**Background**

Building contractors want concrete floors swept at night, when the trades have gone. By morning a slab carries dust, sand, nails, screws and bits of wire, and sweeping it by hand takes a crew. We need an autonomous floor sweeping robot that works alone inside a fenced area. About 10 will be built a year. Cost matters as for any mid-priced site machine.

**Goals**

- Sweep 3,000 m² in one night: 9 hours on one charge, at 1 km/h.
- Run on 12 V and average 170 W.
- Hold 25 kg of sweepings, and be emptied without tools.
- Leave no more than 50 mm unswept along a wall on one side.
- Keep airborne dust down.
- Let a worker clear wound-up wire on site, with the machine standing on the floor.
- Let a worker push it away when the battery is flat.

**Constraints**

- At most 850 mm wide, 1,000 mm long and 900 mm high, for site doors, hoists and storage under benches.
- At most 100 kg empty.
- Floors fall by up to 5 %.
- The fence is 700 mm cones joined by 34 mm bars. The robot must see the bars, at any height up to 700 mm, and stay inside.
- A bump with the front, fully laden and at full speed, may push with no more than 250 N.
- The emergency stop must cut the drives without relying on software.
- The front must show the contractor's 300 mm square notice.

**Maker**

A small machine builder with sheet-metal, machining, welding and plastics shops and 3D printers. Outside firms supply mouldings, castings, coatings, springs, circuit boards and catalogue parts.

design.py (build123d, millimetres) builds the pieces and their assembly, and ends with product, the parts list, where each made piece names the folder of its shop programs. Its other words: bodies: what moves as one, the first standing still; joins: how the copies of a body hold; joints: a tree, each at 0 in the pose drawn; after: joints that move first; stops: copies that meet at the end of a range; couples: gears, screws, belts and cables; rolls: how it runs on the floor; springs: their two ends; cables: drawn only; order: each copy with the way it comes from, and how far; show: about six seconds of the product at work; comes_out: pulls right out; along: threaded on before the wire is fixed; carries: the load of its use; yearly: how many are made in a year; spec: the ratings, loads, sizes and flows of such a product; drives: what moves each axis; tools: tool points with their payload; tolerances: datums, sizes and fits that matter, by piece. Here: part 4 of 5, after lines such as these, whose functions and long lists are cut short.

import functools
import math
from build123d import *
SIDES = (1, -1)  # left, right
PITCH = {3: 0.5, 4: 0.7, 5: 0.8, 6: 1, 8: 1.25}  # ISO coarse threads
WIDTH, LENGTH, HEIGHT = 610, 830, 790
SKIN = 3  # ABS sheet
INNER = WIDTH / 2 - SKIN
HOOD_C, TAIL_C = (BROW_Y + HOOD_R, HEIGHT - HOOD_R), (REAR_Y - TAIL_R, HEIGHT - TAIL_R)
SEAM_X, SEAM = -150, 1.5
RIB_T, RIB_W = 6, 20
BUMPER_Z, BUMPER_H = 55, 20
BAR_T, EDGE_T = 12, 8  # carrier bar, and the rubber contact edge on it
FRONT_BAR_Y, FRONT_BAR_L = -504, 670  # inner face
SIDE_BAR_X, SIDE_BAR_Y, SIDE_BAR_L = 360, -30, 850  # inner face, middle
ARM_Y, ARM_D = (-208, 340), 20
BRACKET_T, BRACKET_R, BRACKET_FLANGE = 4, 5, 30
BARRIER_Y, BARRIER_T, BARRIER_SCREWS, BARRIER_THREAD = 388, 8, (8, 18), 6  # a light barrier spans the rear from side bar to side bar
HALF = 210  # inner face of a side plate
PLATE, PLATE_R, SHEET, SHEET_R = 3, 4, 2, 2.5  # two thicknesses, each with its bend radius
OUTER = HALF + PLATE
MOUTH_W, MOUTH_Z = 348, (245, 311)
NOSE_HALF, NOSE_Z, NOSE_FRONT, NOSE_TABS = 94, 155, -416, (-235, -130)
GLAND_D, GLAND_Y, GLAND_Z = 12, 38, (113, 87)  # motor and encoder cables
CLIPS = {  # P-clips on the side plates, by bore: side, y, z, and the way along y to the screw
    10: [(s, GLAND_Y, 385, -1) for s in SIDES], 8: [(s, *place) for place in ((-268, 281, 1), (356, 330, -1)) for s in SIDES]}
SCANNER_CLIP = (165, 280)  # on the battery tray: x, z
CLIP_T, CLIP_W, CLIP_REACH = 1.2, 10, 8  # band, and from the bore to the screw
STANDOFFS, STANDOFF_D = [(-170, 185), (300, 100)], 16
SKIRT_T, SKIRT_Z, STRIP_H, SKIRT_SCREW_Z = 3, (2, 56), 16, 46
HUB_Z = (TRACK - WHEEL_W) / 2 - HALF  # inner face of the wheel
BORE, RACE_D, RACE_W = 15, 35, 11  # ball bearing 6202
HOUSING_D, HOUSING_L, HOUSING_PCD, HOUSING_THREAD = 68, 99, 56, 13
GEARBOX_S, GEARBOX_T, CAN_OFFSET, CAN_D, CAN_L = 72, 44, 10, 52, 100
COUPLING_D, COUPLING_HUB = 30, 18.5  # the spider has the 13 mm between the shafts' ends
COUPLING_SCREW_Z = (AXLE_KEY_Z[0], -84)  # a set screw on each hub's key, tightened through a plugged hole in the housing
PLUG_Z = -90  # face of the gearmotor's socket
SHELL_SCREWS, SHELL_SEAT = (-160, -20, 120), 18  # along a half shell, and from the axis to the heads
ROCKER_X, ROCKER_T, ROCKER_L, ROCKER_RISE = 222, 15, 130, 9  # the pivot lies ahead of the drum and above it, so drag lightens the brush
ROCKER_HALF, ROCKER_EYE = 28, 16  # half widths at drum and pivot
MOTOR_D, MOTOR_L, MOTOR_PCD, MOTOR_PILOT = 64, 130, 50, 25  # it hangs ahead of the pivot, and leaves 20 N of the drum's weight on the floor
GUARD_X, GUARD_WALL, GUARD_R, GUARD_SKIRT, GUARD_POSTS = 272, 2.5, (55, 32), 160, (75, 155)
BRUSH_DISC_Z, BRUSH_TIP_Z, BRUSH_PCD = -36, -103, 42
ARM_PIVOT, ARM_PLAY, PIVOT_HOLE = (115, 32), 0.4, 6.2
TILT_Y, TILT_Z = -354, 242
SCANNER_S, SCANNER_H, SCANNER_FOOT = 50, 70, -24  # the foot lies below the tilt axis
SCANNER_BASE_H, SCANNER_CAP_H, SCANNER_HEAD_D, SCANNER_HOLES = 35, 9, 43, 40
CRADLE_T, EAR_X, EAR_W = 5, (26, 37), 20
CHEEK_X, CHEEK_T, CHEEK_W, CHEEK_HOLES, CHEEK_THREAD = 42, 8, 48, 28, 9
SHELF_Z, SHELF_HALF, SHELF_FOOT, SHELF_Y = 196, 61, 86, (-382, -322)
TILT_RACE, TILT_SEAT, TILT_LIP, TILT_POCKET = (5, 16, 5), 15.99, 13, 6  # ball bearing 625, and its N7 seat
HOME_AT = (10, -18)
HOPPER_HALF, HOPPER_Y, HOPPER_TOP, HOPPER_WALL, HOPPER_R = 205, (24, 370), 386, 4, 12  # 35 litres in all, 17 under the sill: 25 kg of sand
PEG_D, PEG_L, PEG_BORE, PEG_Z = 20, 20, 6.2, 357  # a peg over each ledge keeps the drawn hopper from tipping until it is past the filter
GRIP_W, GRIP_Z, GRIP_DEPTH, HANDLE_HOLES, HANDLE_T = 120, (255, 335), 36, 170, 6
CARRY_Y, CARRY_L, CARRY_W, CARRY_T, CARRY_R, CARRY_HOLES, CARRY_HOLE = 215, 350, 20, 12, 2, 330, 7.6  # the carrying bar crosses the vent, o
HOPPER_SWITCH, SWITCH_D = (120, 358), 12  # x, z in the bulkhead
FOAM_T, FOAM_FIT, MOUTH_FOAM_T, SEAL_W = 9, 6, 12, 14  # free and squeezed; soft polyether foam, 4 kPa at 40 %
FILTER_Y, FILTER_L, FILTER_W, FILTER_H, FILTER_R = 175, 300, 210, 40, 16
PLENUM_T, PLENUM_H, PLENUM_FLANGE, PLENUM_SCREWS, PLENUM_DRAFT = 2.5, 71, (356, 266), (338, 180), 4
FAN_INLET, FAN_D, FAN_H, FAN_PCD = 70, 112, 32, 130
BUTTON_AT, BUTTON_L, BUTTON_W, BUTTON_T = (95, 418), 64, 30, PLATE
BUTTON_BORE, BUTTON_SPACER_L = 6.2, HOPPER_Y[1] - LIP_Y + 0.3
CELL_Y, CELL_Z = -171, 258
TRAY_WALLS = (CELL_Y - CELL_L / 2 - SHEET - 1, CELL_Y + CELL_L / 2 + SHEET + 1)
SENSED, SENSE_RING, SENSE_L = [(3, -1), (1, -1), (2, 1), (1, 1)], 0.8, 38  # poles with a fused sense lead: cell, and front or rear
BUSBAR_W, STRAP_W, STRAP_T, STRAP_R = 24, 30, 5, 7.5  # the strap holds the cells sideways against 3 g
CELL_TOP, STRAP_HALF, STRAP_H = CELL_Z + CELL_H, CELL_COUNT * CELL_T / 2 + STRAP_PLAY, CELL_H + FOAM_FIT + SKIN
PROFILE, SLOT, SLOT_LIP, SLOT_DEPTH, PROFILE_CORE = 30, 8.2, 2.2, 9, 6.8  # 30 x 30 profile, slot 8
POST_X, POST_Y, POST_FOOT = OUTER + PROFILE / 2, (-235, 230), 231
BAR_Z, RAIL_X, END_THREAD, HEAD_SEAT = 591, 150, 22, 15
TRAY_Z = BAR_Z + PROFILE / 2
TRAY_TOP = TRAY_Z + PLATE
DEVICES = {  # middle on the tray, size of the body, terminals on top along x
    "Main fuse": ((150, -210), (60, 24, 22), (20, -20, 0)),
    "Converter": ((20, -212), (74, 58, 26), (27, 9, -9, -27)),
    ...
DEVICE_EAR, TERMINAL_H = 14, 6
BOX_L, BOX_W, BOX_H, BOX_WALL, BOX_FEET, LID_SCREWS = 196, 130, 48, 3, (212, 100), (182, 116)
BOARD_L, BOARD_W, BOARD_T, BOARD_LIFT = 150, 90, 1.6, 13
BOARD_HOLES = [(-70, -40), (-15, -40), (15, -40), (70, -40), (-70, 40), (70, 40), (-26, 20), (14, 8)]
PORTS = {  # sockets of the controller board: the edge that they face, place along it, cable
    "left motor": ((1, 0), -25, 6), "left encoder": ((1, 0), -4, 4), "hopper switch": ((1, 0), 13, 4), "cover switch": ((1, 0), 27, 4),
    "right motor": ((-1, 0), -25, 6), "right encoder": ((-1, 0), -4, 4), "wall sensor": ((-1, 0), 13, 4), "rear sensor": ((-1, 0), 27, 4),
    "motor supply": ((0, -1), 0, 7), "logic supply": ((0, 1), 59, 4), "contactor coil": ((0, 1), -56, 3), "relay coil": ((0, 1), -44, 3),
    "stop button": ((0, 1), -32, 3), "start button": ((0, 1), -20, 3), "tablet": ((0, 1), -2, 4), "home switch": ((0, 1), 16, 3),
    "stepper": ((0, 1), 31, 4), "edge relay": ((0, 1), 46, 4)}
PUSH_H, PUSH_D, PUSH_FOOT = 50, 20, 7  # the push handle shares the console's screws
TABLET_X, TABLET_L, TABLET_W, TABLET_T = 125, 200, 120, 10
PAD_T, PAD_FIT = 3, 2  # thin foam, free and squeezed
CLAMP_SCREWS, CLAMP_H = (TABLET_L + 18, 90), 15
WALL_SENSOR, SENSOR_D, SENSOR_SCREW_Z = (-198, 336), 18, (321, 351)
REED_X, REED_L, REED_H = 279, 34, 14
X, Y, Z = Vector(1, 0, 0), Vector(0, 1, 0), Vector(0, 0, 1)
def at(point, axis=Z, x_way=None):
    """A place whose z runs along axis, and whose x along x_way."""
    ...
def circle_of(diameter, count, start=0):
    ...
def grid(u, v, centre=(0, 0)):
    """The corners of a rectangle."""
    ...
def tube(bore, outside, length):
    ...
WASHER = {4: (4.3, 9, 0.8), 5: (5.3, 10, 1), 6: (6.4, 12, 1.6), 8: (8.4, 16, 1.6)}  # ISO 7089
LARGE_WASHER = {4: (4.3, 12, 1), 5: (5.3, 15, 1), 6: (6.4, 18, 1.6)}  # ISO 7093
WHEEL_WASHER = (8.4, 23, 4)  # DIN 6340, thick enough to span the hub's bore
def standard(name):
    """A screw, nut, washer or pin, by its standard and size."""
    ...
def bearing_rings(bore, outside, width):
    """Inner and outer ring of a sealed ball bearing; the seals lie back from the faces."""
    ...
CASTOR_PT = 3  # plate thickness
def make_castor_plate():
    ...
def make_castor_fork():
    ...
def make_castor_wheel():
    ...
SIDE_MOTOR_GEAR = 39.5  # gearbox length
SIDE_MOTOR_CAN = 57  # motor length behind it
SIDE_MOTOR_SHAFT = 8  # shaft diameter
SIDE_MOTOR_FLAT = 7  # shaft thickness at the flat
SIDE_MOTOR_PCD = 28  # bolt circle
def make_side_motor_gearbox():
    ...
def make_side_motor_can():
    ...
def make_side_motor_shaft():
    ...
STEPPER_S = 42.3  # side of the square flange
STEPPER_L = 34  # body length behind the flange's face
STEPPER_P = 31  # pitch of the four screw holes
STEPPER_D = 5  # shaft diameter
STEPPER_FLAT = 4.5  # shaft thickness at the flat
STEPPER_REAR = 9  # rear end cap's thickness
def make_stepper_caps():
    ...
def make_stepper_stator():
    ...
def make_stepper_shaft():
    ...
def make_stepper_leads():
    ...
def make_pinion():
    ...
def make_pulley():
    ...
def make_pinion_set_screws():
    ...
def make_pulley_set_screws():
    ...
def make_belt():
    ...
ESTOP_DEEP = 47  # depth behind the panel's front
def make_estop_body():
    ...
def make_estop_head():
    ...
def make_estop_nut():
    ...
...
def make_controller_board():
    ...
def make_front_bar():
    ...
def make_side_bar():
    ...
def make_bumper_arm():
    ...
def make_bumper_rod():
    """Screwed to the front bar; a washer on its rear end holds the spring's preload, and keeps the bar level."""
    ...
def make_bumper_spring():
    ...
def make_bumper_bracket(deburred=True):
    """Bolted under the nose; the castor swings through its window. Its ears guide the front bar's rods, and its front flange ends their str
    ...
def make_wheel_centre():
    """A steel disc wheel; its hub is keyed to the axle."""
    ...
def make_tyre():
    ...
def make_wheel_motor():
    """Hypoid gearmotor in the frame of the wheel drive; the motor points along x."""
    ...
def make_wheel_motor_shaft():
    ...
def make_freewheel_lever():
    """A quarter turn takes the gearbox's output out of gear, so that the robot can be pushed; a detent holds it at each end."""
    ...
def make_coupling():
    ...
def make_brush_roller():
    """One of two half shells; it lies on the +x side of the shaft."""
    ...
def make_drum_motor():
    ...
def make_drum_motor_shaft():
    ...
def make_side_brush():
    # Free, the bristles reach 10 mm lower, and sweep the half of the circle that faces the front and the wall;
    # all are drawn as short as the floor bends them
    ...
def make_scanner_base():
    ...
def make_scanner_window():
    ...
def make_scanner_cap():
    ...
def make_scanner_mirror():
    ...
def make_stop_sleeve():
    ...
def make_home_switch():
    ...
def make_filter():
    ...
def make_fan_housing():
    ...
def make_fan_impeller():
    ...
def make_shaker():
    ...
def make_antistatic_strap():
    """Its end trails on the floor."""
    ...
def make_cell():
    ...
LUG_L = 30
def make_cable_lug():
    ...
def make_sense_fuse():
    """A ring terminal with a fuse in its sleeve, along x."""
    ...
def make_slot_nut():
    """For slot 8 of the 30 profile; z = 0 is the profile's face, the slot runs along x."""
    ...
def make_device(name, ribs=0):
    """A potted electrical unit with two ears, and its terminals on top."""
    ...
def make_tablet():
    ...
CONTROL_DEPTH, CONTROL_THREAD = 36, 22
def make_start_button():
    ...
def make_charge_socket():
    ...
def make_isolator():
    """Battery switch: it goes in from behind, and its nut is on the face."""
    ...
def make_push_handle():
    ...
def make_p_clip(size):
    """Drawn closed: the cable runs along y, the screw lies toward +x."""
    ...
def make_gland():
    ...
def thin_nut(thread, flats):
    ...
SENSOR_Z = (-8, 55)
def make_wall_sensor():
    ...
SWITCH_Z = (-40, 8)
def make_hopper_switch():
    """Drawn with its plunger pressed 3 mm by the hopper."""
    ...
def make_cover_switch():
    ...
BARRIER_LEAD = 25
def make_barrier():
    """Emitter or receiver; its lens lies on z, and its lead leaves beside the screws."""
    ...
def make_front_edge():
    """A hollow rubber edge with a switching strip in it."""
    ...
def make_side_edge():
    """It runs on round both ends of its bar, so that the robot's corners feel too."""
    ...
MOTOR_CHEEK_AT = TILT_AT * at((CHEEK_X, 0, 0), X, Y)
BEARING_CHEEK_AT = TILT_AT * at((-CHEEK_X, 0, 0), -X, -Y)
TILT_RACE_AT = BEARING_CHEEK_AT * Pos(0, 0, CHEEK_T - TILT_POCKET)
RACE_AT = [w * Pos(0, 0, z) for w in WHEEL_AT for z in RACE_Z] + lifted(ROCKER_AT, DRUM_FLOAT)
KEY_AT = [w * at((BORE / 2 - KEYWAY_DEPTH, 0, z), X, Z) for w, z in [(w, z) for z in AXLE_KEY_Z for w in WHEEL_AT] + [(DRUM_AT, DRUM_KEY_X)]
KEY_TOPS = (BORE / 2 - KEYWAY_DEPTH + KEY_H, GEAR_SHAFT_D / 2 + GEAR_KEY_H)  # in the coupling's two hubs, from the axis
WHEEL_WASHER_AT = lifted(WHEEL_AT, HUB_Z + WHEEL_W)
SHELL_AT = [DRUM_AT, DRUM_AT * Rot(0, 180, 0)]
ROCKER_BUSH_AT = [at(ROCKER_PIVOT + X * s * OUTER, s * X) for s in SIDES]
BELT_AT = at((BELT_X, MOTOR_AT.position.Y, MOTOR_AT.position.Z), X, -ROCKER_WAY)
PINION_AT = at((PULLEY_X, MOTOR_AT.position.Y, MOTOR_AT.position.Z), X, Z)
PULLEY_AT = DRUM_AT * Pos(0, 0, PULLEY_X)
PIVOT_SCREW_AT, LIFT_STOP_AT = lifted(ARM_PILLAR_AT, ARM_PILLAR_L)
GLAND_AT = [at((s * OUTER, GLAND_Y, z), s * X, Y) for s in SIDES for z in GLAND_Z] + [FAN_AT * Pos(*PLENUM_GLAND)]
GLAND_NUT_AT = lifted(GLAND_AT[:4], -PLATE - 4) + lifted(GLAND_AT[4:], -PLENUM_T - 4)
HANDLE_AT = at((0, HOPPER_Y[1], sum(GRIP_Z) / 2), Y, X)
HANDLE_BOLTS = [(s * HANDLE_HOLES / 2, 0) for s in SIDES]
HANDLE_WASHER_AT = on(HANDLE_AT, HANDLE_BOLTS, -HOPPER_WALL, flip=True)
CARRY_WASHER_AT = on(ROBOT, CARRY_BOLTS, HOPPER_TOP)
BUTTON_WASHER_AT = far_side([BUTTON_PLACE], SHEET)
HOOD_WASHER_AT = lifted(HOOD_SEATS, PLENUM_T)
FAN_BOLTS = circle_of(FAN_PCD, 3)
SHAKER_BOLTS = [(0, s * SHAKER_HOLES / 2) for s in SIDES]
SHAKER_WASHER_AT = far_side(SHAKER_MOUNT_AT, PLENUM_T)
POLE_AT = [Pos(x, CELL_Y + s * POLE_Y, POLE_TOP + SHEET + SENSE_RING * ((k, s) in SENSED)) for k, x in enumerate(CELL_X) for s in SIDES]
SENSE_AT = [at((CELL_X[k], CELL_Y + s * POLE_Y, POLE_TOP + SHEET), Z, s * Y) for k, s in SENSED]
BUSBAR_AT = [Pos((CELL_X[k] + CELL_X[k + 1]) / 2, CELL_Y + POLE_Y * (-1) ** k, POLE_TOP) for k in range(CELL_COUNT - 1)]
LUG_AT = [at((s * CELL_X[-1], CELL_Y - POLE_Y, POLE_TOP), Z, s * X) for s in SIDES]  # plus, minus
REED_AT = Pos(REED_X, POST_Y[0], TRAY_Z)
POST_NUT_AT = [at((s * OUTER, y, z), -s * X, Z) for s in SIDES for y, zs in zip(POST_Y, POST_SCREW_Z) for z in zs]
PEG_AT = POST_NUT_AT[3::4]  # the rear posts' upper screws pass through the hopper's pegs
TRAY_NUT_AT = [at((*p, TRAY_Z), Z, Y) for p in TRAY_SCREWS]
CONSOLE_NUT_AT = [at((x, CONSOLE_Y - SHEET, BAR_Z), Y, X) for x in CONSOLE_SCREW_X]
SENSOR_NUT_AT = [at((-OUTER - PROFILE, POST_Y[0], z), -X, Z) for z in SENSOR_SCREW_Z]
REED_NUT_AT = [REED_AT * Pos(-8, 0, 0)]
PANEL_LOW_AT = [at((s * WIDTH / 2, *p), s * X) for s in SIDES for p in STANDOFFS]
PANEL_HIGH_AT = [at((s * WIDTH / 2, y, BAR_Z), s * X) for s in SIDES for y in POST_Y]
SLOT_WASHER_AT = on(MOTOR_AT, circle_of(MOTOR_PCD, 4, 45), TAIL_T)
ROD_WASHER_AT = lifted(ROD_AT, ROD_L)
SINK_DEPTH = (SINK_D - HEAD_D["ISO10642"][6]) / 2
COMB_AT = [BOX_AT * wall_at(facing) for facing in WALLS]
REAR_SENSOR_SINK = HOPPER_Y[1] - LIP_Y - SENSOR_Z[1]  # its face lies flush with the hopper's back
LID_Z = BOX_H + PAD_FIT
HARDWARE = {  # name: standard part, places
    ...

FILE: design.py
    "Castor bolt": ("ISO7380 M8x20", on(ROBOT, CASTOR_BOLTS, NOSE_Z - CASTOR_PT, flip=True)),
    "Castor nut": ("ISO10511 M8", on(ROBOT, CASTOR_BOLTS, NOSE_Z + PLATE)),
    "Skirt screw, thread lock": ("ISO7380 M4x10", [p for name, seats in SKIRT_SEATS.items() for p in lifted(seats, RUBBER_T[name] + SHEET)]),
    "Antistatic screw, thread lock": ("ISO7380 M4x6", lifted([ANTISTATIC_AT], SHEET)),
    "Housing screw, thread lock": ("ISO4762 M5x12", [p for w in WHEEL_AT for p in on(w, circle_of(HOUSING_PCD, 4, 45), PLATE)]),
    "Gearbox screw": ("ISO4762 M5x55", [p for w in WHEEL_AT for p in on(w, circle_of(HOUSING_PCD, 4, 45), -HOUSING_L - GEARBOX_T, flip=True)]),
    "Coupling set screw, thread lock": ("ISO4026 M4x5", [w * at((top + 5, 0, z), X) for w in WHEEL_AT for top, z in zip(KEY_TOPS, COUPLING_SCREW_Z)]),
    "Housing plug screw, thread lock": ("ISO7380 M6x8", [w * at((HOUSING_D / 2, 0, z), X) for w in WHEEL_AT for z in COUPLING_SCREW_Z]),
    "Wheel screw, thread lock": ("ISO7380 M8x20", lifted(WHEEL_WASHER_AT, WHEEL_WASHER[2])),
    "Roller screw, nylon patch": ("ISO4762 M6x25", [shell * at((SHELL_SEAT, 0, z), X) for shell in SHELL_AT for z in SHELL_SCREWS]),
    "Rocker screw, thread lock": ("ISO4762 M5x25", [at(spot(place, ROCKER_L, 0, ROCKER_T / 2) + ROCKER_UP * ROCKER_EYE, ROCKER_UP) for place in ROCKER_AT]),
    "Rocker stop nut": ("ISO10511 M6", far_side([ROCKER_STOP_AT], PLATE)),
    "Drum motor washer": ("ISO7089 M5", SLOT_WASHER_AT),
    "Drum motor screw, thread lock": ("ISO4762 M5x16", lifted(SLOT_WASHER_AT, WASHER[5][2])),
    "Guard screw, nylon patch": ("ISO4762 M5x45", on(ROCKER_AT[0], [(x, 0) for x in GUARD_POSTS], GUARD_X - ROCKER_X)),
    "Side motor screw, thread lock": ("ISO4762 M3x8", on(BRUSH_AT, circle_of(SIDE_MOTOR_PCD, 4, 45), 0, flip=True)),
    "Brush hub set screw, thread lock": ("ISO4026 M4x8", [BRUSH_AT * at((SIDE_MOTOR_FLAT - SIDE_MOTOR_SHAFT / 2 + 8, 0, BRUSH_HUB_SCREW_Z), X)]),
    "Side brush screw, thread lock": ("ISO4762 M5x12", on(BRUSH_AT, circle_of(BRUSH_PCD, 3, 60), BRUSH_DISC_Z - 6, flip=True)),
    "Height screw": ("ISO4017 M6x70", [HEIGHT_SCREW_AT * Pos(0, 0, HEIGHT_SCREW_TIP - 70) * FLIP]),
    "Height lock nut": ("ISO4032 M6", [HEIGHT_SCREW_AT * FLIP, HEIGHT_SCREW_AT * Pos(0, 0, SHEET)]),
    "Arm pillar screw, thread lock": ("ISO7380 M6x16", far_side(ARM_PILLAR_AT, PLATE)),
    "Lift stop screw, thread lock": ("ISO4762 M6x12", [LIFT_STOP_AT]),
    "Tilt bracket screw, thread lock": ("ISO4762 M5x8", lifted(SHELF_SEATS, PLATE)),
    "Cheek screw, thread lock": ("ISO4762 M4x10", on(ROBOT, CHEEK_SCREWS, SHELF_Z - PLATE, flip=True)),
    "Stepper screw": ("ISO4762 M3x12", on(MOTOR_CHEEK_AT, grid(STEPPER_P, STEPPER_P), 0, flip=True)),
    "Scanner screw": ("ISO4762 M3x10", on(SCANNER_AT, [(s * SCANNER_HOLES / 2, 0) for s in SIDES], -CRADLE_T, flip=True)),
    "Cradle set screw, thread lock": ("ISO4026 M4x8", [TILT_AT * Pos(s * sum(EAR_X) / 2, 0, tip + 8) for s, tip in zip(SIDES, (STEPPER_FLAT - STEPPER_D / 2, TILT_RACE[0] / 2))]),
    "Tilt stop screw, thread lock": ("ISO4762 M5x20", [TILT_AT * at((-CHEEK_X - CHEEK_T, *p), -X) for p in TILT_STOPS]),
    "Tilt pin": ("ISO2338 5x24", [TILT_AT * at((-EAR_X[0], 0, 0), -X)]),
    "Handle bolt": ("ISO7380 M5x20", on(HANDLE_AT, HANDLE_BOLTS, HANDLE_T)),
    "Handle nut": ("ISO10511 M5", lifted(HANDLE_WASHER_AT, LARGE_WASHER[5][2])),
    "Carrying bar screw, thread lock": ("ISO7380 M6x16", lifted(CARRY_WASHER_AT, LARGE_WASHER[6][2])),
    "Button wave washer": ("DIN137 M6", lifted([BUTTON_PLACE], BUTTON_SPACER_L + BUTTON_T)),
    "Button bolt": ("ISO7380 M6x30", lifted([BUTTON_PLACE], BUTTON_SPACER_L + BUTTON_T + 0.6)),
    "Button nut": ("ISO10511 M6", lifted(BUTTON_WASHER_AT, LARGE_WASHER[6][2])),
    "Filter hood screw, nylon patch": ("ISO7380 M4x8", lifted(HOOD_WASHER_AT, LARGE_WASHER[4][2])),
    "Fan bolt": ("ISO4762 M4x12", on(FAN_AT, FAN_BOLTS, 4)),
    "Fan nut": ("ISO10511 M4", on(FAN_AT, FAN_BOLTS, -PLENUM_T, flip=True)),
    "Shaker screw, thread lock": ("ISO7380 M4x6", on(SHAKER_PLACE, SHAKER_BOLTS, 3)),
    "Shaker bar screw, thread lock": ("ISO7380 M6x8", lifted(SHAKER_MOUNT_AT, BUFFER_H + PLATE)),
    "Shaker mount nut": ("ISO10511 M6", lifted(SHAKER_WASHER_AT, LARGE_WASHER[6][2])),
    "Pole spring washer": ("DIN137 M8", POLE_AT),
    "Pole bolt": ("ISO4017 M8x12", lifted(POLE_AT, 0.5)),
    "Strap screw, thread lock": ("ISO7380 M6x12", lifted(STRAP_SEATS, STRAP_T)),
    "Post screw, thread lock": ("ISO7380 M6x10", lifted([place for place in POST_NUT_AT if place not in PEG_AT], PLATE)),
    "Peg screw, thread lock": ("ISO7380 M6x30", lifted(PEG_AT, PLATE + PEG_L)),
    "Cross bar screw": ("ISO7380 M8x40", on(ROBOT, [(s * POST_X, y) for s in SIDES for y in POST_Y], TRAY_Z - SLOT_DEPTH)),
    "Rail screw": ("ISO7380 M8x40", [at((s * RAIL_X, y - end * (PROFILE / 2 - SLOT_DEPTH), BAR_Z), -end * Y) for y, end in zip(POST_Y, SIDES) for s in SIDES]),
    "Tray screw": ("ISO7380 M6x10", lifted(TRAY_NUT_AT, PLATE)),
    "Device screw": ("ISO7380 M4x8", lifted(DEVICE_SEATS, PLATE)),
    "Box screw": ("ISO7380 M4x10", lifted(BOX_SEATS, BOX_WALL + 1)),
    "Board screw": ("TAPPING 2.9x9.5", on(BOX_AT, BOARD_HOLES, BOARD_LIFT + BOARD_T)),
    "Lid screw": ("TAPPING 2.9x13", on(BOX_AT, grid(*LID_SCREWS), LID_Z + SKIN)),
    "Console screw": ("ISO4762 M6x16", lifted(CONSOLE_NUT_AT, SHEET + PUSH_FOOT)),
    "Console foot screw": ("ISO7380 M4x8", lifted(CONSOLE_SEATS, SHEET)),
    "Clamp screw": ("ISO4762 M4x25", on(CONSOLE_AT, grid(*CLAMP_SCREWS, (TABLET_X, 0)), CLAMP_H)),
    "Clamp nut": ("ISO10511 M4", on(CONSOLE_AT, grid(*CLAMP_SCREWS, (TABLET_X, 0)), -SHEET, flip=True)),
    "Sensor bracket screw": ("ISO7380 M6x10", lifted(SENSOR_NUT_AT, PLATE)),
    "Cover switch screw": ("ISO4762 M6x20", lifted(REED_NUT_AT, REED_H)),
    "Cover magnet": ("MAGNET 10x3", [at((INNER, POST_Y[0], TRAY_Z + 8), -X)]),
    "Bumper bracket screw, thread lock": ("ISO4762 M5x10", lifted(BRACKET_SEATS, BRACKET_T)),
    "Rod screw, thread lock": ("ISO7380 M6x12", lifted(ROD_WASHER_AT, LARGE_WASHER[6][2])),
    "Front bar screw, thread lock": ("ISO10642 M6x20", far_side(ROD_AT, BAR_T - SINK_DEPTH)),
    "Bumper bar screw, thread lock": ("ISO10642 M6x16", lifted(BUFFER_AT, BUFFER_H + BAR_T - SINK_DEPTH)),
    "Barrier screw, thread lock": ("ISO4762 M3x12", [p for place in BARRIER_AT for p in on(place, [(x, 0) for x in BARRIER_SCREWS], BARRIER_T)]),
    "Panel washer": ("ISO7089 M8", PANEL_HIGH_AT),
    "Upper panel screw, nylon patch": ("ISO7380 M8x20", lifted(PANEL_HIGH_AT, WASHER[8][2])),
    "Lower panel screw, nylon patch": ("ISO7380 M6x16", lifted(PANEL_LOW_AT, LARGE_WASHER[6][2])),
}


def fitted(name):
    kind, places = HARDWARE[name]
    return spread(standard(kind), places)


def spread(piece, places):
    return [place * piece for place in places]


if __name__ == "__main__":
    inner_ring, outer_ring = bearing_rings(BORE, RACE_D, RACE_W)
    tilt_inner, tilt_outer = bearing_rings(*TILT_RACE)
    strip_at = {name: place * Pos(0, SKIRT_SCREW_Z, RUBBER_T[name]) for name, place in SKIRT_AT.items()}
    device_at = {name: Pos(*middle, TRAY_TOP) for name, (middle, _, _) in DEVICES.items()}
    assembly = Compound(children=[
        Pos(HALF, 0, 0) * make_left_plate(),  # Left plate-1
        Pos(-OUTER, 0, 0) * make_right_plate(),  # Right plate-1
        ROBOT * make_shroud(),  # Shroud-1
        ROBOT * make_bulkhead(),  # Bulkhead-1
        DOOR_AT * make_brush_door(),  # Brush door-1
        *spread(make_side_guide(), GUIDE_AT),  # Side guide
        ROBOT * make_hopper_bed(),  # Hopper bed-1
        *spread(make_hopper_runner(), RUNNER_AT),  # Hopper runner
        ROBOT * make_nose(),  # Nose-1
        ROBOT * make_battery_tray(),  # Battery tray-1
        *spread(make_gland(), GLAND_AT),  # Cable gland
        *spread(thin_nut(GLAND_D, 17), GLAND_NUT_AT),  # Gland nut
        *spread(make_standoff(), [at((s * OUTER, *p), s * X) for s in SIDES for p in STANDOFFS]),  # Standoff
        SKIRT_AT["front"] * make_front_skirt(),  # Front skirt-1
        SKIRT_AT["rear"] * make_rear_skirt(),  # Rear skirt-1
        *spread(make_side_skirt(), [SKIRT_AT["left"], SKIRT_AT["right"]]),  # Side skirt
        *spread(make_cross_strip(), [strip_at["front"], strip_at["rear"]]),  # Cross strip
        *spread(make_side_strip(), [strip_at["left"], strip_at["right"]]),  # Side strip
        ANTISTATIC_AT * make_antistatic_strap(),  # Antistatic strap-1
        CASTOR_AT * make_castor_plate(),  # Castor plate-1
        CASTOR_AT * make_castor_fork(),  # Castor fork-1
        CASTOR_AT * make_castor_wheel(),  # Castor wheel-1
        *spread(make_axle_housing(), WHEEL_AT),  # Axle housing
        *spread(make_stub_axle(), WHEEL_AT),  # Stub axle
        *spread(inner_ring, RACE_AT),  # Bearing inner ring
        *spread(outer_ring, RACE_AT),  # Bearing outer ring
        *spread(make_bore_clip(), lifted(WHEEL_AT, CLIP_Z - BORE_CLIP_T)),  # Bore clip
        *spread(make_shaft_clip(), lifted(WHEEL_AT, CLIP_Z - SHAFT_CLIP_T)),  # Shaft clip
        *spread(make_key(), KEY_AT),  # Key
        *spread(make_coupling(), WHEEL_AT),  # Coupling
        *spread(make_wheel_motor(), WHEEL_AT),  # Wheel motor
        *spread(make_wheel_motor_shaft(), WHEEL_AT),  # Wheel motor shaft
        *spread(make_freewheel_lever(), WHEEL_AT),  # Freewheel lever
        *spread(make_wheel_spacer(), lifted(WHEEL_AT, HUB_Z - SPACER_L)),  # Wheel spacer
        *spread(make_wheel_centre(), lifted(WHEEL_AT, HUB_Z)),  # Wheel centre
        *spread(make_tyre(), lifted(WHEEL_AT, HUB_Z)),  # Tyre
        DRUM_AT * make_drum_shaft(),  # Drum shaft-1
        *spread(make_brush_roller(), SHELL_AT),  # Brush roller
        at(ROCKER_PIVOT, X, ROCKER_UP) * make_rocker_shaft(),  # Rocker shaft-1
        *spread(make_rocker_bush(), ROCKER_BUSH_AT),  # Rocker bush
        ROCKER_AT[0] * make_drive_rocker(),  # Drive rocker-1
        ROCKER_AT[1] * make_rocker(),  # Rocker-1
        ROCKER_STOP_AT * make_rocker_stop(),  # Rocker stop-1
        MOTOR_AT * make_drum_motor(),  # Drum motor-1
        MOTOR_AT * make_drum_motor_shaft(),  # Drum motor shaft-1
        PINION_AT * make_pinion(),  # Motor pulley-1
        PINION_AT * make_pinion_set_screws(),  # Motor pulley set screws-1
        PULLEY_AT * make_pulley(),  # Drum pulley-1
        PULLEY_AT * make_pulley_set_screws(),  # Drum pulley set screws-1
        BELT_AT * make_belt(),  # Belt-1
        ROCKER_AT[0] * make_belt_guard(),  # Belt guard-1
        *spread(make_arm_pillar(), ARM_PILLAR_AT),  # Arm pillar
        ARM_AT * make_brush_arm(),  # Brush arm-1
        *spread(make_pivot_bush(), [ARM_AT * at((x, *ARM_PIVOT), -s * X) for x, s in zip(ARM_X, SIDES)]),  # Pivot bush
        PIVOT_SCREW_AT * make_pivot_screw(),  # Pivot screw-1
        SIDE_MOTOR_AT * make_side_motor_gearbox(),  # Side motor gearbox-1
        SIDE_MOTOR_AT * make_side_motor_can(),  # Side motor-1
        SIDE_MOTOR_AT * make_side_motor_shaft(),  # Side motor shaft-1
        BRUSH_AT * make_brush_hub(),  # Brush hub-1
        BRUSH_AT * make_side_brush(),  # Side brush-1
        ROBOT * make_tilt_bracket(),  # Tilt bracket-1
        MOTOR_CHEEK_AT * make_motor_cheek(),  # Motor cheek-1
        BEARING_CHEEK_AT * make_bearing_cheek(),  # Bearing cheek-1
        TILT_RACE_AT * tilt_inner,  # Tilt bearing inner ring-1
        TILT_RACE_AT * tilt_outer,  # Tilt bearing outer ring-1
        *spread(make_stop_sleeve(), [TILT_AT * at((-CHEEK_X, *p), X) for p in TILT_STOPS]),  # Stop sleeve
        BEARING_CHEEK_AT * Pos(-HOME_AT[0], HOME_AT[1]) * make_home_switch(),  # Home switch-1
        STEPPER_AT * make_stepper_caps(),  # Stepper caps-1
        STEPPER_AT * make_stepper_stator(),  # Stepper stator-1
        STEPPER_AT * make_stepper_shaft(),  # Stepper shaft-1
        STEPPER_AT * make_stepper_leads(),  # Stepper leads-1
        TILT_AT * make_cradle(),  # Cradle-1
        SCANNER_AT * make_scanner_base(),  # Scanner base-1
        SCANNER_AT * make_scanner_window(),  # Scanner window-1
        SCANNER_AT * make_scanner_cap(),  # Scanner cap-1
        SCANNER_AT * make_scanner_mirror(),  # Scanner mirror-1
        ROBOT * make_hopper(),  # Hopper-1
        *spread(make_hopper_peg(), lifted(PEG_AT, PLATE)),  # Hopper peg
        HANDLE_AT * make_hopper_handle(),  # Hopper handle-1
        Pos(0, CARRY_Y, HOPPER_TOP - HOPPER_WALL) * make_carrying_bar(),  # Carrying bar-1
        SWITCH_AT * make_hopper_switch(),  # Hopper switch-1
        *spread(thin_nut(SWITCH_D, 17), [SWITCH_AT * Pos(0, 0, z) for z in (-4, SHEET)]),  # Switch nut
        BUTTON_PLACE * make_button_spacer(),  # Button spacer-1
        BUTTON_PLACE * Pos(0, 0, BUTTON_SPACER_L) * make_turn_button(),  # Turn button-1
        DOOR_AT * Pos(0, sum(MOUTH_Z) / 2) * FLIP * make_mouth_seal(),  # Mouth seal-1
        *spread(make_vent_seal(), [FILTER_FRAME_AT * Pos(0, 0, -FOAM_T), FILTER_AT * Pos(0, 0, SHOULDER_H - FOAM_T)]),  # Vent seal
        FILTER_FRAME_AT * make_filter_frame(),  # Filter frame-1
        *spread(make_thumb_screw(), lifted(FILTER_SEATS, PLATE) + lifted(DOOR_SEATS, SHEET)),  # Thumb screw
        FILTER_FRAME_AT * Pos(0, 0, PLATE) * make_filter(),  # Filter-1
        FILTER_AT * make_filter_hood(),  # Filter hood-1
        FAN_AT * make_fan_housing(),  # Fan housing-1
        FAN_AT * make_fan_impeller(),  # Fan impeller-1
        SHAKER_PLACE * make_shaker(),  # Filter shaker-1
        SHAKER_BAR_AT * make_shaker_bar(),  # Shaker bar-1
        *spread(make_cell(), [Pos(x, CELL_Y, CELL_Z) for x in CELL_X]),  # Battery cell
        *spread(make_busbar(), BUSBAR_AT),  # Busbar
        *spread(make_cable_lug(), LUG_AT),  # Cable lug
        *spread(make_sense_fuse(), SENSE_AT),  # Sense fuse
        Pos(0, CELL_Y, CELL_TOP + FOAM_FIT - FOAM_T) * make_battery_pad(),  # Battery pad-1
        Pos(0, CELL_Y, CELL_TOP + FOAM_FIT) * make_pole_guard(),  # Pole guard-1
        Pos(0, CELL_Y, CELL_Z) * make_battery_strap(),  # Battery strap-1
        *spread(make_post(), [Pos(s * POST_X, y, POST_FOOT + POST_L / 2) for s in SIDES for y in POST_Y]),  # Post
        *spread(make_cross_bar(), [at((0, y, BAR_Z), -end * X, -end * Y) for y, end in zip(POST_Y, SIDES)]),  # Cross bar
        *spread(make_rail(), [at((s * RAIL_X, sum(POST_Y) / 2, BAR_Z), Y, X) for s in SIDES]),  # Rail
        *spread(make_slot_nut(), POST_NUT_AT + TRAY_NUT_AT + CONSOLE_NUT_AT + SENSOR_NUT_AT + REED_NUT_AT),  # Slot nut
        Pos(0, 0, TRAY_Z) * make_device_tray(),  # Device tray-1
        device_at["Main fuse"] * make_device("Main fuse"),  # Main fuse-1
        device_at["Converter"] * make_device("Converter", ribs=8),  # Converter-1
        device_at["Battery manager"] * make_device("Battery manager", ribs=12),  # Battery manager-1
        device_at["Fuse block"] * make_device("Fuse block", ribs=3),  # Fuse block-1
        device_at["Contactor"] * make_device("Contactor"),  # Contactor-1
        device_at["Brush relay"] * make_device("Brush relay"),  # Brush relay-1
        device_at["Edge relay"] * make_device("Edge relay"),  # Edge relay-1
        device_at["Drum protector"] * make_device("Drum protector", ribs=8),  # Drum protector-1
        device_at["Shaker timer"] * make_device("Shaker timer"),  # Shaker timer-1
        BOX_AT * make_controller_box(),  # Controller box-1
        *spread(make_end_comb(), COMB_AT[:2]),  # End comb
        COMB_AT[2] * make_rear_comb(),  # Rear comb-1
        COMB_AT[3] * make_front_comb(),  # Front comb-1
        BOX_AT * Pos(0, 0, BOARD_LIFT) * make_controller_board(),  # Controller board-1
        BOX_AT * Pos(0, 0, BOX_H) * make_box_gasket(),  # Box gasket-1
        BOX_AT * Pos(0, 0, LID_Z) * make_box_lid(),  # Box lid-1
        ROBOT * make_console(),  # Console-1

        at((0, CONSOLE_Y, BAR_Z), Y, X) * make_push_handle(),  # Push handle-1
        CONSOLE_AT * Pos(TABLET_X, 0) * make_tablet_pad(),  # Tablet pad-1
        CONSOLE_AT * Pos(TABLET_X, 0, PAD_FIT) * make_tablet(),  # Tablet-1
        *spread(make_tablet_clamp(), [CONSOLE_AT * at((TABLET_X + s * TABLET_L / 2, 0, 0), Z, s * X) for s in SIDES]),  # Tablet clamp
        CONTROL_AT["stop"] * make_estop_body(),  # Emergency stop body-1
        CONTROL_AT["stop"] * make_estop_head(),  # Emergency stop head-1
        CONTROL_AT["stop"] * make_estop_nut(),  # Emergency stop nut-1
        CONTROL_AT["stop"] * make_estop_contacts(),  # Emergency stop contacts-1
        CONTROL_AT["start"] * make_start_button(),  # Start button-1
        CONTROL_AT["socket"] * make_charge_socket(),  # Charge socket-1
        CONTROL_AT["isolator"] * make_isolator(),  # Isolator-1
        *spread(thin_nut(CONTROL_THREAD, 27), lifted([CONTROL_AT["start"], CONTROL_AT["socket"]], -SHEET - 4) + [CONTROL_AT["isolator"]]),  # Control nut
        SENSOR_AT * make_sensor_bracket(),  # Sensor bracket-1
        SENSOR_AT * make_wall_sensor(),  # Wall sensor-1
        REAR_SENSOR_AT * Pos(0, 0, REAR_SENSOR_SINK) * make_wall_sensor(),  # Rear sensor-1
        *spread(thin_nut(SENSOR_D, 24), [SENSOR_AT * Pos(0, 0, z) for z in (-4, PLATE)] + [REAR_SENSOR_AT * Pos(0, 0, z) for z in (-SHEET - 4, 0)]),  # Sensor nut
        REED_AT * make_cover_switch(),  # Cover switch-1
        *spread(make_bumper_arm(), [at((s * OUTER, y, BUMPER_Z), s * X) for s in SIDES for y in ARM_Y]),  # Bumper arm
        ROBOT * make_bumper_bracket(),  # Bumper bracket-1
        *spread(make_buffer_lower_plate(), BUFFER_AT + SHAKER_MOUNT_AT),  # Buffer stud plate
        *spread(make_buffer_rubber_body(), BUFFER_AT + SHAKER_MOUNT_AT),  # Buffer rubber
        *spread(make_buffer_upper_plate(), BUFFER_AT + SHAKER_MOUNT_AT),  # Buffer tapped plate
        *spread(make_bumper_rod(), ROD_AT),  # Bumper rod
        *spread(make_bumper_spring(), ROD_AT),  # Bumper spring
        FRONT_BAR_AT * make_front_bar(),  # Front bumper bar-1
        *spread(make_side_bar(), SIDE_BAR_AT),  # Side bumper bar
        FRONT_BAR_AT * Pos(0, 0, BAR_T) * make_front_edge(),  # Front contact edge-1
        *spread(make_side_edge(), lifted(SIDE_BAR_AT, BAR_T)),  # Side contact edge
        BARRIER_AT[0] * make_barrier(),  # Barrier receiver-1
        BARRIER_AT[1] * make_barrier(),  # Barrier emitter-1
        Pos(INNER, 0, 0) * make_left_panel(),  # Left panel-1
        Pos(-WIDTH / 2, 0, 0) * make_right_panel(),  # Right panel-1
        *spread(make_hood_rib(), [Pos(s * (INNER - RIB_T / 2), 0, 0) for s in SIDES]),  # Hood rib
        Pos(SEAM_X, 0, 0) * make_seam_rib(),  # Seam rib-1
        ROBOT * make_hood(),  # Hood-1
        ROBOT * make_hood_strip(),  # Hood strip-1
        ROBOT * make_front_panel(),  # Front panel-1
        ROBOT * make_apron(),  # Apron-1
        Pos(0, *HOOD_C) * make_sign(),  # Sign-1
        Pos(0, *HOOD_C) * make_sign_border(),  # Sign border-1
        Pos(0, *HOOD_C) * make_notice_plate(),  # Notice plate-1
        *spread(tube(*WHEEL_WASHER), WHEEL_WASHER_AT),  # Wheel washer
        *spread(tube(*LARGE_WASHER[6]), PANEL_LOW_AT + BUTTON_WASHER_AT + SHAKER_WASHER_AT + CARRY_WASHER_AT + ROD_WASHER_AT),  # Large washer M6
        *spread(tube(*LARGE_WASHER[5]), HANDLE_WASHER_AT),  # Large washer M5
        *spread(tube(*LARGE_WASHER[4]), HOOD_WASHER_AT),  # Large washer M4
        *spread(make_p_clip(10), CLIP_AT[10]),  # P-clip 10
        *spread(make_p_clip(8), CLIP_AT[8]),  # P-clip 8
        *fitted("Clinch nut M4"),  # Clinch nut M4
        *fitted("Clinch nut M5"),  # Clinch nut M5
        *fitted("Clinch nut M6"),  # Clinch nut M6
        *fitted("Clip screw, thread lock"),  # Clip screw, thread lock
        *fitted("Bumper arm screw, thread lock"),  # Bumper arm screw, thread lock
        *fitted("Standoff screw, thread lock"),  # Standoff screw, thread lock
        *fitted("Castor bolt"),  # Castor bolt
        *fitted("Castor nut"),  # Castor nut
        *fitted("Skirt screw, thread lock"),  # Skirt screw, thread lock
        *fitted("Antistatic screw, thread lock"),  # Antistatic screw, thread lock
        *fitted("Housing screw, thread lock"),  # Housing screw, thread lock
        *fitted("Gearbox screw"),  # Gearbox screw
        *fitted("Coupling set screw, thread lock"),  # Coupling set screw, thread lock
        *fitted("Housing plug screw, thread lock"),  # Housing plug screw, thread lock
        *fitted("Wheel screw, thread lock"),  # Wheel screw, thread lock
        *fitted("Roller screw, nylon patch"),  # Roller screw, nylon patch
        *fitted("Rocker screw, thread lock"),  # Rocker screw, thread lock
        *fitted("Rocker stop nut"),  # Rocker stop nut
        *fitted("Drum motor washer"),  # Drum motor washer
        *fitted("Drum motor screw, thread lock"),  # Drum motor screw, thread lock
        *fitted("Guard screw, nylon patch"),  # Guard screw, nylon patch
        *fitted("Side motor screw, thread lock"),  # Side motor screw, thread lock
        *fitted("Brush hub set screw, thread lock"),  # Brush hub set screw, thread lock
        *fitted("Side brush screw, thread lock"),  # Side brush screw, thread lock
        *fitted("Height screw"),  # Height screw
        *fitted("Height lock nut"),  # Height lock nut
        *fitted("Arm pillar screw, thread lock"),  # Arm pillar screw, thread lock
        *fitted("Lift stop screw, thread lock"),  # Lift stop screw, thread lock
        *fitted("Tilt bracket screw, thread lock"),  # Tilt bracket screw, thread lock
        *fitted("Cheek screw, thread lock"),  # Cheek screw, thread lock
        *fitted("Stepper screw"),  # Stepper screw
        *fitted("Scanner screw"),  # Scanner screw
        *fitted("Cradle set screw, thread lock"),  # Cradle set screw, thread lock
        *fitted("Tilt stop screw, thread lock"),  # Tilt stop screw, thread lock
        *fitted("Tilt pin"),  # Tilt pin
        *fitted("Handle bolt"),  # Handle bolt
        *fitted("Handle nut"),  # Handle nut
        *fitted("Carrying bar screw, thread lock"),  # Carrying bar screw, thread lock
        *fitted("Button wave washer"),  # Button wave washer
        *fitted("Button bolt"),  # Button bolt
        *fitted("Button nut"),  # Button nut
        *fitted("Filter hood screw, nylon patch"),  # Filter hood screw, nylon patch
        *fitted("Fan bolt"),  # Fan bolt
        *fitted("Fan nut"),  # Fan nut
        *fitted("Shaker screw, thread lock"),  # Shaker screw, thread lock
        *fitted("Shaker bar screw, thread lock"),  # Shaker bar screw, thread lock
        *fitted("Shaker mount nut"),  # Shaker mount nut
        *fitted("Pole spring washer"),  # Pole spring washer
        *fitted("Pole bolt"),  # Pole bolt
        *fitted("Strap screw, thread lock"),  # Strap screw, thread lock
        *fitted("Post screw, thread lock"),  # Post screw, thread lock
        *fitted("Peg screw, thread lock"),  # Peg screw, thread lock
        *fitted("Cross bar screw"),  # Cross bar screw
        *fitted("Rail screw"),  # Rail screw
        *fitted("Tray screw"),  # Tray screw
        *fitted("Device screw"),  # Device screw
        *fitted("Box screw"),  # Box screw
        *fitted("Board screw"),  # Board screw
        *fitted("Lid screw"),  # Lid screw
        *fitted("Console screw"),  # Console screw
        *fitted("Console foot screw"),  # Console foot screw
        *fitted("Clamp screw"),  # Clamp screw
        *fitted("Clamp nut"),  # Clamp nut
        *fitted("Sensor bracket screw"),  # Sensor bracket screw
        *fitted("Cover switch screw"),  # Cover switch screw
        *fitted("Cover magnet"),  # Cover magnet
        *fitted("Bumper bracket screw, thread lock"),  # Bumper bracket screw, thread lock
        *fitted("Rod screw, thread lock"),  # Rod screw, thread lock
        *fitted("Front bar screw, thread lock"),  # Front bar screw, thread lock
        *fitted("Bumper bar screw, thread lock"),  # Bumper bar screw, thread lock
        *fitted("Barrier screw, thread lock"),  # Barrier screw, thread lock
        *fitted("Panel washer"),  # Panel washer
        *fitted("Upper panel screw, nylon patch"),  # Upper panel screw, nylon patch
        *fitted("Lower panel screw, nylon patch"),  # Lower panel screw, nylon patch
    ])


# ---------------------------------------------------------------- wiring
# Battery rail, 12.8 V, 14 A in work: cells, 50 A fuse, isolator, fuse block; the return runs through the battery manager,
#   which watches each cell by four sense leads, each with a 1 A fuse at its pole. These single leads are 6 mm2; other cables carry both poles.
#   The charge socket, 20 A, lies on the battery's side of the isolator behind its own 25 A fuse, so the robot charges with the key out.
# Logic rail, 12 V 3 A from the converter, behind a 5 A fuse: controller board (which makes 5 V), scanner, tablet, sensors, edge relay.
# Two drive rails, 12.8 V through the contactor: wheels and stepper behind 20 A, 2 x 2.5 mm2; brushes and fan behind 30 A, 2 x 4 mm2.
#   The contactor's coil is switched by the board, and fed through the stop loop: stop button, the charge socket's interlock, cover switch,
#   hopper switch, the side edges' contact of the edge relay, and the drum protector's trip contact. Each of them drops the contactor,
#   shuts all four drive gates and cuts the brakes' feed, whatever the program does.
#   Wheel motors, 4.3 A rated and 9.5 A peak: the MOSFET bridges of U1 and U2, cables "left motor" and "right motor".
#   The two are wired alike and face opposite ways, so the board drives the right one forward with the other polarity.
#   "left encoder" and "right encoder" also feed their spring brakes, 0.35 A each behind a 1 A fuse on the board. A switch of their own
#   lifts the brakes only while the stop loop is closed and a gate passes drive, so a motor that runs on cannot hold its brake off.
#   Tilt stepper, 1 A: driver A2 on the board, cable "stepper"; its zero comes by "home switch".
#   The brush relay, whose coil the board switches, feeds side motor and fan (fused 5 and 2 A), and the drum motor (25 A)
#   through the drum protector, which starts it softly, limits it to 22 A and trips after 2 s there. Its thermal overload trip is set to
#   the motor's rated 13 A and opens the same contact when the roller drags without stalling; it stays open until it is reset by hand.
#   The shaker has a feed of its own past the relay's contacts (2 A): its timer runs it for 20 s after brushes and fan have stopped.
# The three contact edges end in 8k2 resistors; the edge relay watches their quiescent current through two-core leads. A touch or a break
#   of a side edge opens the stop loop. The front edge opens a second contact, which bars forward drive and drops the brush relay,
#   so that the robot can only back off. The rear sensor and the light barrier's receiver lie in series, and either bars reversing.
# Wall sensor and start button are inputs of the board. The tablet reads the scanner by Ethernet and commands the board by USB.
# Between glands, combs and P-clips the harness is tied to the frame; ties and plugs are left out
def cable(diameter, *route, finish="black rubber"):
    """A cable through corners, each rounded to 3.5 diameters; a corner is a point, or a body and a point."""
    bodies = [p[0] if isinstance(p[0], str) else "frame" for p in map(tuple, route)]
    points = [Vector(p[1] if isinstance(p[0], str) else p) for p in map(tuple, route)]
    ways = [(b - a).normalized() for a, b in zip(points, points[1:])]
    through = [(bodies[0], points[0], ways[0])]
    for body, corner, before, after in zip(bodies[1:], points[1:], ways, ways[1:]):
        setback = 3.5 * diameter * math.tan(math.radians(before.get_angle(after)) / 2)
        through += [(body, corner - before * setback, before), (body, corner + after * setback, after)]
    through.append((bodies[-1], points[-1], ways[-1]))
    return {"d": diameter, "finish": finish, "through": through}


def terminal(name, number, z=None):
    """The top of a device's terminal, or the point over it at z."""
    (x, y), (_, _, height), terminals = DEVICES[name]
    return x + terminals[number], y, z or TRAY_TOP + height + TERMINAL_H


def drop(name, number, z):
    """The end of a route, which comes down from z on a terminal."""
    return terminal(name, number, z), terminal(name, number)


def jumper(diameter, start, end, z, finish="black rubber"):
    return cable(diameter, *drop(*start, z)[::-1], *drop(*end, z), finish=finish)


def from_port(name, out, *route, finish="black rubber"):
    """A cable that starts at a socket of the board and runs straight out of the box."""
    return cable(PORTS[name][2], spot(BOX_AT, *port(name, -2)), spot(BOX_AT, *port(name, out)), *route, finish=finish)


def rising(name, z):
    """The corner over a rear socket's cable, in front of the console."""
    return PORTS[name][1], BOARD_W / 2 + REAR_OUT, z


def clipped(size, side, offset, z, end=min):
    """A point at z on the upright line through a P-clip, offset along y within its bore; end picks the front or the rear clip."""
    y = end(y for s, y, _, _ in CLIPS[size] if s == side)
    return side * (OUTER + CLIP_T + size / 2), y + offset, z


def sense_lead(lane, fuse):
    """From the battery manager to a pole's fuse; to the rear ones it runs over the pole guard."""
    start, end = [*drop("Battery manager", 1, LOW)[::-1], (lane, CHUTE_Y, LOW)], spot(fuse, SENSE_L, 0, 3)
    if end.Y < CELL_Y:
        return cable(2, *start, (lane, CHUTE_Y, end.Z), (end.X, CHUTE_Y, end.Z), end)
    return cable(2, *start, (lane, CHUTE_Y, OVER_GUARD), (end.X, end.Y + 14, OVER_GUARD), (end.X, end.Y + 14, end.Z), end)


def scanner_lead(side, *start):
    """It comes down through its clip far to one side, and crosses to the scanner along the tilt axis; its hanging bend gives the 7 mm that a full nod takes."""
    x, y, z = SCANNER_CLIP[0] + 2.2 * side, TRAY_WALLS[0] - CLIP_T - 5, NOSE_Z + 54 - 2.5 * side
    plug = Vector(8 * side, *SCANNER_PLUG)
    bend = plug + Y * (SCANNER_BEND - 2.5 * side)
    return cable(4, *start, (x, y, start[-1][2]), (x, y, z), (SCANNER_RUN, bend.Y, bend.Z), ("scanner", bend), ("scanner", plug))


def barrier_lead(side, *start):
    """Down beside the side edge's lead, and out along the rear bumper arm."""
    plug = spot(BARRIER_AT[SIDES.index(side)], BARRIER_LEAD, 0, BARRIER_T)
    return cable(3, *start, clipped(8, side, 2, 420, max), clipped(8, side, 2, 110, max), (clipped(8, side, 0, 0)[0], plug.Y, plug.Z), plug)


def behind(control, depth, x=0):
    return spot(CONTROL_AT[control], x, 0, -depth)


REAR_OUT, LANE, CHUTE_Y = 42, 262, -281  # cables rise behind the box, and drop beside the side plates and in front of the battery
LOW, MID, HIGH, TOP, OVER_GUARD = (TRAY_TOP + z for z in (72, 85, 95, 104, -38))  # levels over the tray, and under it
RED, LIGHT = "red rubber", "light grey rubber"
ISOLATOR_STUD = CONTROL_DEPTH + TERMINAL_H
LUG_END = [spot(lug, LUG_L, 0, 4) for lug in LUG_AT]
SCANNER_PLUG = (TILT_Y + SCANNER_S / 2, TILT_Z + SCANNER_FOOT + 12)
SCANNER_BEND, SCANNER_RUN = 17.5, 110  # the leads turn close behind the scanner, and run beside the axis past the front panel's opening
SIDE_MOTOR_TOP = SHEET + SIDE_MOTOR_GEAR + SIDE_MOTOR_CAN + 2
DRUM_LEAD, SHAKER_LEAD = spot(MOTOR_AT, 0, -MOTOR_D / 2, 11 - MOTOR_L), spot(SHAKER_PLACE, 26, 0, 15)
REAR_PLUG, PAST_POST = spot(REAR_SENSOR_AT, z=REAR_SENSOR_SINK + SENSOR_Z[0]), OUTER + PROFILE + 4
LEADS = spot(STEPPER_AT, 0, -STEPPER_S / 2 - 12, 0.6 * STEPPER_REAR - STEPPER_L)
CABLES = [
    cable(6, LUG_END[0], (190, LUG_END[0].Y, LUG_END[0].Z), (240, -170, 566), (240, -170, LOW), *drop("Main fuse", 0, LOW), finish=RED),
    cable(6, LUG_END[1], (-190, LUG_END[1].Y, LUG_END[1].Z), (-240, -170, 566), (-240, -170, LOW), *drop("Battery manager", 0, LOW)),
    cable(6, behind("isolator", ISOLATOR_STUD, 12), behind("isolator", ISOLATOR_STUD + 28, 12), (-78, 60, HIGH), *drop("Main fuse", 1, HIGH), finish=RED),
    cable(6, behind("isolator", ISOLATOR_STUD, -12), behind("isolator", ISOLATOR_STUD + 28, -12), (-102, 70, MID), *drop("Fuse block", 0, MID), finish=RED),
    cable(5, behind("socket", CONTROL_DEPTH, 5), behind("socket", CONTROL_DEPTH + 34, 5), (-25, 70, LOW), *drop("Main fuse", 2, LOW), finish=RED),
    cable(5, behind("socket", CONTROL_DEPTH, -5), behind("socket", CONTROL_DEPTH + 34, -5), (-35, 70, LOW), *drop("Fuse block", 1, LOW)),
    jumper(6, ("Battery manager", 2), ("Fuse block", 2), MID),
    jumper(4, ("Fuse block", 3), ("Converter", 0), LOW),
    jumper(7, ("Fuse block", 4), ("Contactor", 0), HIGH),
    jumper(7, ("Fuse block", 5), ("Contactor", 4), TOP),
    jumper(7, ("Contactor", 3), ("Brush relay", 0), HIGH),
    jumper(7, ("Brush relay", 2), ("Drum protector", 0), MID),
    jumper(3, ("Drum protector", 1), ("Edge relay", 4), LOW),
    jumper(3, ("Brush relay", 4), ("Shaker timer", 0), LOW),
    *[sense_lead(-119 - 4 * n, fuse) for n, fuse in enumerate(SENSE_AT)],
    from_port("motor supply", 55, (0, -100, HIGH), *drop("Contactor", 2, HIGH)),
    from_port("logic supply", REAR_OUT, rising("logic supply", LOW), *drop("Converter", 1, LOW)),
    from_port("contactor coil", REAR_OUT, rising("contactor coil", LOW), *drop("Contactor", 1, LOW)),
    from_port("relay coil", REAR_OUT, rising("relay coil", LOW), *drop("Brush relay", 1, LOW)),
    from_port("edge relay", REAR_OUT, rising("edge relay", LOW), *drop("Edge relay", 1, LOW)),
    from_port("stop button", 44, (-60, 112, 640), behind("stop", ESTOP_DEEP + 14, 5), behind("stop", ESTOP_DEEP, 5)),
    cable(3, behind("stop", ESTOP_DEEP, -5), behind("stop", ESTOP_DEEP + 14, -5), behind("socket", CONTROL_DEPTH + 25), behind("socket", CONTROL_DEPTH)),
    from_port("start button", 44, (-30, 125, 648), behind("start", CONTROL_DEPTH + 12), behind("start", CONTROL_DEPTH)),
    from_port("tablet", 80, spot(CONSOLE_AT, TABLET_X - 20, 0, -50), spot(CONSOLE_AT, TABLET_X - 20, 0, PAD_FIT)),
    cable(4, spot(CONSOLE_AT, TABLET_X + 20, 0, PAD_FIT), spot(CONSOLE_AT, TABLET_X + 20, 0, -45), (TABLET_X + 20, 60, MID), *drop("Converter", 2, MID)),
    scanner_lead(1, spot(CONSOLE_AT, TABLET_X, 0, PAD_FIT), spot(CONSOLE_AT, TABLET_X, 0, -45), (TABLET_X, 60, HIGH)),
    scanner_lead(-1, *drop("Converter", 3, LOW)[::-1]),
    from_port("stepper", REAR_OUT, rising("stepper", MID), (LEADS.X, CHUTE_Y, MID), (LEADS.X, CHUTE_Y, 185), (LEADS.X, TILT_Y, 185), LEADS),
    from_port("home switch", REAR_OUT, rising("home switch", MID), (-80, CHUTE_Y, MID), (-80, CHUTE_Y, TILT_Z + HOME_AT[1]),
              (-80, TILT_Y + HOME_AT[0], TILT_Z + HOME_AT[1]), (-CHEEK_X - 20, TILT_Y + HOME_AT[0], TILT_Z + HOME_AT[1])),
    cable(4, *drop("Edge relay", 2, HIGH)[::-1], clipped(8, -1, -2, HIGH), clipped(8, -1, -2, 262), (-285, -272, 205), (-325, -285, 170), (-335, -360, 95),
          *[("front bumper", (-325, y, z)) for y, z in ((FRONT_BAR_Y + 24, 82), (FRONT_BAR_Y - 15, 82), (FRONT_BAR_Y - 15, BUMPER_Z + BUMPER_H / 2))], finish=LIGHT),
    from_port("cover switch", 175, (250, -170, 626), (REED_X, -195, TRAY_Z + 7), (REED_X, POST_Y[0] + 8, TRAY_Z + 7)),
    from_port("hopper switch", 185, (260, -50, 545), (HOPPER_SWITCH[0], -50, 545), (HOPPER_SWITCH[0], -50, HOPPER_SWITCH[1]), spot(SWITCH_AT, z=SWITCH_Z[0])),
    from_port("wall sensor", 175, (-250, -110, 516), (-195, WALL_SENSOR[0], 456), (-195, *WALL_SENSOR), spot(SENSOR_AT, z=SENSOR_Z[0])),
    from_port("rear sensor", 180, (-255, 27, 550), (REAR_PLUG.X - 3, 292, 550), (REAR_PLUG.X - 3, 292, REAR_PLUG.Z), REAR_PLUG - X * 3),
    barrier_lead(1, REAR_PLUG + X * 3, (REAR_PLUG.X + 3, 295, REAR_PLUG.Z), (REAR_PLUG.X + 3, 295, 456), (200, 310, 456)),
    barrier_lead(-1, *drop("Edge relay", 5, HIGH)[::-1], (-PAST_POST, -84, HIGH), (-PAST_POST, -84, 482), (-PAST_POST, 294, 462)),
    cable(7, ("drum arm", DRUM_LEAD), ("drum arm", DRUM_LEAD + ROCKER_UP * 28), clipped(8, 1, 0, 195), clipped(8, 1, 0, TOP), *drop("Drum protector", 2, TOP)),
    cable(4, ("brush arm", spot(BRUSH_AT, z=SIDE_MOTOR_TOP)), ("brush arm", spot(BRUSH_AT, z=SIDE_MOTOR_TOP + 20)), clipped(8, -1, 2, 225), clipped(8, -1, 2, LOW), *drop("Brush relay", 5, LOW)),
    cable(4, spot(FAN_AT, -FAN_D / 2, 0, FAN_H - 6), (-90, FILTER_Y, 536), (-238, FILTER_Y, 536), (-238, -120, 536), (-238, -120, LOW), *drop("Brush relay", 3, LOW)),
    cable(3, SHAKER_LEAD, SHAKER_LEAD + Y * 24, *[(GLAND_AT[4].position.X, GLAND_AT[4].position.Y, z) for z in (SHAKER_LEAD.Z, 526)],
          (-230, FILTER_Y, 526), (-230, -74, 526), (-230, -74, LOW), *drop("Shaker timer", 1, LOW)),
]
for side, s, edge_terminal in zip(("left", "right"), SIDES, (0, 3)):
    for name, shift, lane, z in ((f"{side} motor", -2, LANE, GLAND_Z[0]), (f"{side} encoder", 3, LANE + 10, GLAND_Z[1])):
        x = clipped(10, s, 0, 0)[0]
        CABLES.append(from_port(name, abs(x) - BOARD_L / 2, (x, PORTS[name][1], 526), clipped(10, s, shift, 440), clipped(10, s, shift, 348),
                                (s * lane, GLAND_Y, 285), (s * lane, GLAND_Y, z), (s * (HALF + PLUG_Z), GLAND_Y, z)))
    edge = (s * (SIDE_BAR_X + BAR_T / 2), SIDE_BAR_Y + (SIDE_BAR_L + EDGE_T) / 2 - 1)
    CABLES.append(cable(4, *drop("Edge relay", edge_terminal, MID)[::-1], (s * PAST_POST, -90, MID), (s * PAST_POST, -90, 476), (s * PAST_POST, 290, 456),
                        clipped(8, s, -2, 420, max), clipped(8, s, -2, 110, max), (s * 275, 354, 72), (s * 318, 398, 72), (*edge, 88), (*edge, BUMPER_Z + BUMPER_H / 2), finish=LIGHT))


# ---------------------------------------------------------------- pieces
def made(material, finish, *names):
    return {name: {"folder": name.lower().replace(" ", "_"), "material": material, "finish": finish} for name in names}


def bought(what, parts):
    """The parts of one bought unit: name, then material, finish, grams, and further words."""
    return {name: {"bought": what, "material": material, "finish": finish, "grams": grams, **(more[0] if more else {})} for name, (material, finish, grams, *more) in parts.items()}


def thread(d, points, z0, z1, male=False, pitch=None):
    return {"threads": [{"male": male, "d": d, "pitch": pitch or PITCH[d], "from": [*p, z0], "to": [*p, z1]} for p in points]}


def set_screw_threads(d, radii, male):
    """The two set screws of a pulley, along x and y."""
    return {"threads": [{"male": male, "d": d, "pitch": PITCH[d], "from": [a * (1 - k), a * k, 4], "to": [b * (1 - k), b * k, 4]} for k, (a, b) in enumerate(radii)]}


AXIS, SOFT = [(0, 0)], {"flexible": True}
CHASSIS = ["Left plate", "Right plate", "Shroud", "Bulkhead", "Hopper bed", "Nose", "Battery tray"]
PIECES = {
    **made("mild steel S235", "dark grey paint", *CHASSIS, "Brush door", "Side guide", "Hopper runner"),
    **made("mild steel S235", "zinc steel", "Brush arm", "Battery strap", "Turn button", "Shaker bar"),
    **made("steel C45", "blackened steel", "Stub axle", "Drum shaft", "Rocker shaft"),
    **made("stainless steel 303", "stainless steel", "Bumper rod"),
    **made("spring steel", "blackened spring steel", "Bumper spring"),
    **made("acetal (POM)", "black plastic", "Rocker bush"),
    **made("aluminium 6061-T6", "aluminium", "Axle housing", "Wheel spacer", "Rocker", "Drive rocker", "Arm pillar", "Brush hub", "Standoff", "Carrying bar", "Button spacer", "Hopper peg",
           "Motor cheek", "Bearing cheek", "Cradle"),
    **made("aluminium 6061-T6", "black anodised aluminium", "Bumper arm", "Front bumper bar", "Side bumper bar"),
    **made("aluminium 6063-T6", "aluminium", "Post", "Cross bar", "Rail"),
    **made("aluminium 5052-H32", "aluminium", "Cross strip", "Side strip", "Tilt bracket", "Bumper bracket", "Hopper handle", "Filter frame",
           "Device tray", "Sensor bracket", "Console"),
    **made("ABS", "white plastic", "Left panel", "Right panel", "Hood", "Hood strip", "Hood rib", "Seam rib", "Front panel", "Apron", "Sign", "Notice plate"),
    **made("ABS", "#b4b8bd plastic", "Sign border"),  # silver-grey sheet, which grows with the hood
    **made("ABS", "black plastic", "Filter hood", "Pole guard"),
    **made("HDPE", "dark grey plastic", "Hopper"),
    **made("PETG", "grey plastic", "Controller box", "Tablet clamp", "Belt guard"),
    **made("acrylic", "clear", "Box lid"),
    **made("rubber NBR", "black rubber", "Front skirt", "Rear skirt", "Side skirt"),
    **made("foam", "black foam", "Mouth seal", "Vent seal", "Tablet pad", "Battery pad", "Box gasket", "End comb", "Rear comb", "Front comb"),
    **made("copper", "tin", "Busbar"),
    **made("FR4", "green", "Controller board"),
    **{name: {"bought": kind, **({"finish": "zinc steel"} if "panel screw" in name else {})} for name, (kind, _) in HARDWARE.items()},
    **bought("deep groove ball bearing 6202-2RS, 15 x 35 x 11", {"Bearing inner ring": ("steel 100Cr6", "ground steel", 14), "Bearing outer ring": ("steel 100Cr6", "ground steel", 31)}),
    **bought("deep groove ball bearing 625-2RS, 5 x 16 x 5", {"Tilt bearing inner ring": ("steel 100Cr6", "ground steel", 1.5), "Tilt bearing outer ring": ("steel 100Cr6", "ground steel", 3.5)}),
    **bought("swivel castor, top plate 100 x 85, 125 x 37 rubber, 100 kg", {
        "Castor plate": ("zinc steel", "zinc steel", 304), "Castor fork": ("zinc steel", "zinc steel", 430), "Castor wheel": ("rubber", "grey", 376)}),
    **bought("drive wheel 200 x 50, solid rubber on a steel disc, bore 15 with keyway 5", {
        "Wheel centre": ("zinc steel", "zinc steel", 900), "Tyre": ("rubber", "black rubber", 800)}),
    **bought("hypoid gear motor 12 V 40 W, 100:1, 30 rpm, 9 N m, with spring brake, freewheel lever, encoder and suppressor", {
        "Wheel motor": ("aluminium and steel", "dark grey paint", 1700), "Wheel motor shaft": ("steel C45", "steel", 50), "Freewheel lever": ("zinc steel", "red paint", 30)}),
    **bought("jaw coupling 30 x 50, keyed bores 12 and 15, 12.5 N m rated, 25 N m peak", {"Coupling": ("aluminium", "aluminium", 70, {"threads": [
        {"male": False, "d": 4, "pitch": PITCH[4], "from": [COUPLING_D / 2, 0, z], "to": [top, 0, z]} for top, z in zip(KEY_TOPS, COUPLING_SCREW_Z)]})}),
    **bought("bore circlip DIN 472 35 x 1.5, groove 37 x 1.6", {"Bore clip": ("spring steel", "blackened spring steel", 3.3, SOFT)}),
    **bought("shaft circlip DIN 471 15 x 1, groove 14.3 x 1.1", {"Shaft clip": ("spring steel", "blackened spring steel", 0.7, SOFT)}),
    **bought("parallel key DIN6885 A 5 x 5 x 16, steel C45", {"Key": ("steel C45", "bright steel", 2.9)}),
    **{f"Large washer M{size}": {"bought": f"large or penny washer ISO7093 M{size}, {outside} x {thickness}, zinc steel", "material": "mild steel", "finish": "zinc steel"}
       for size, (_, outside, thickness) in LARGE_WASHER.items()},
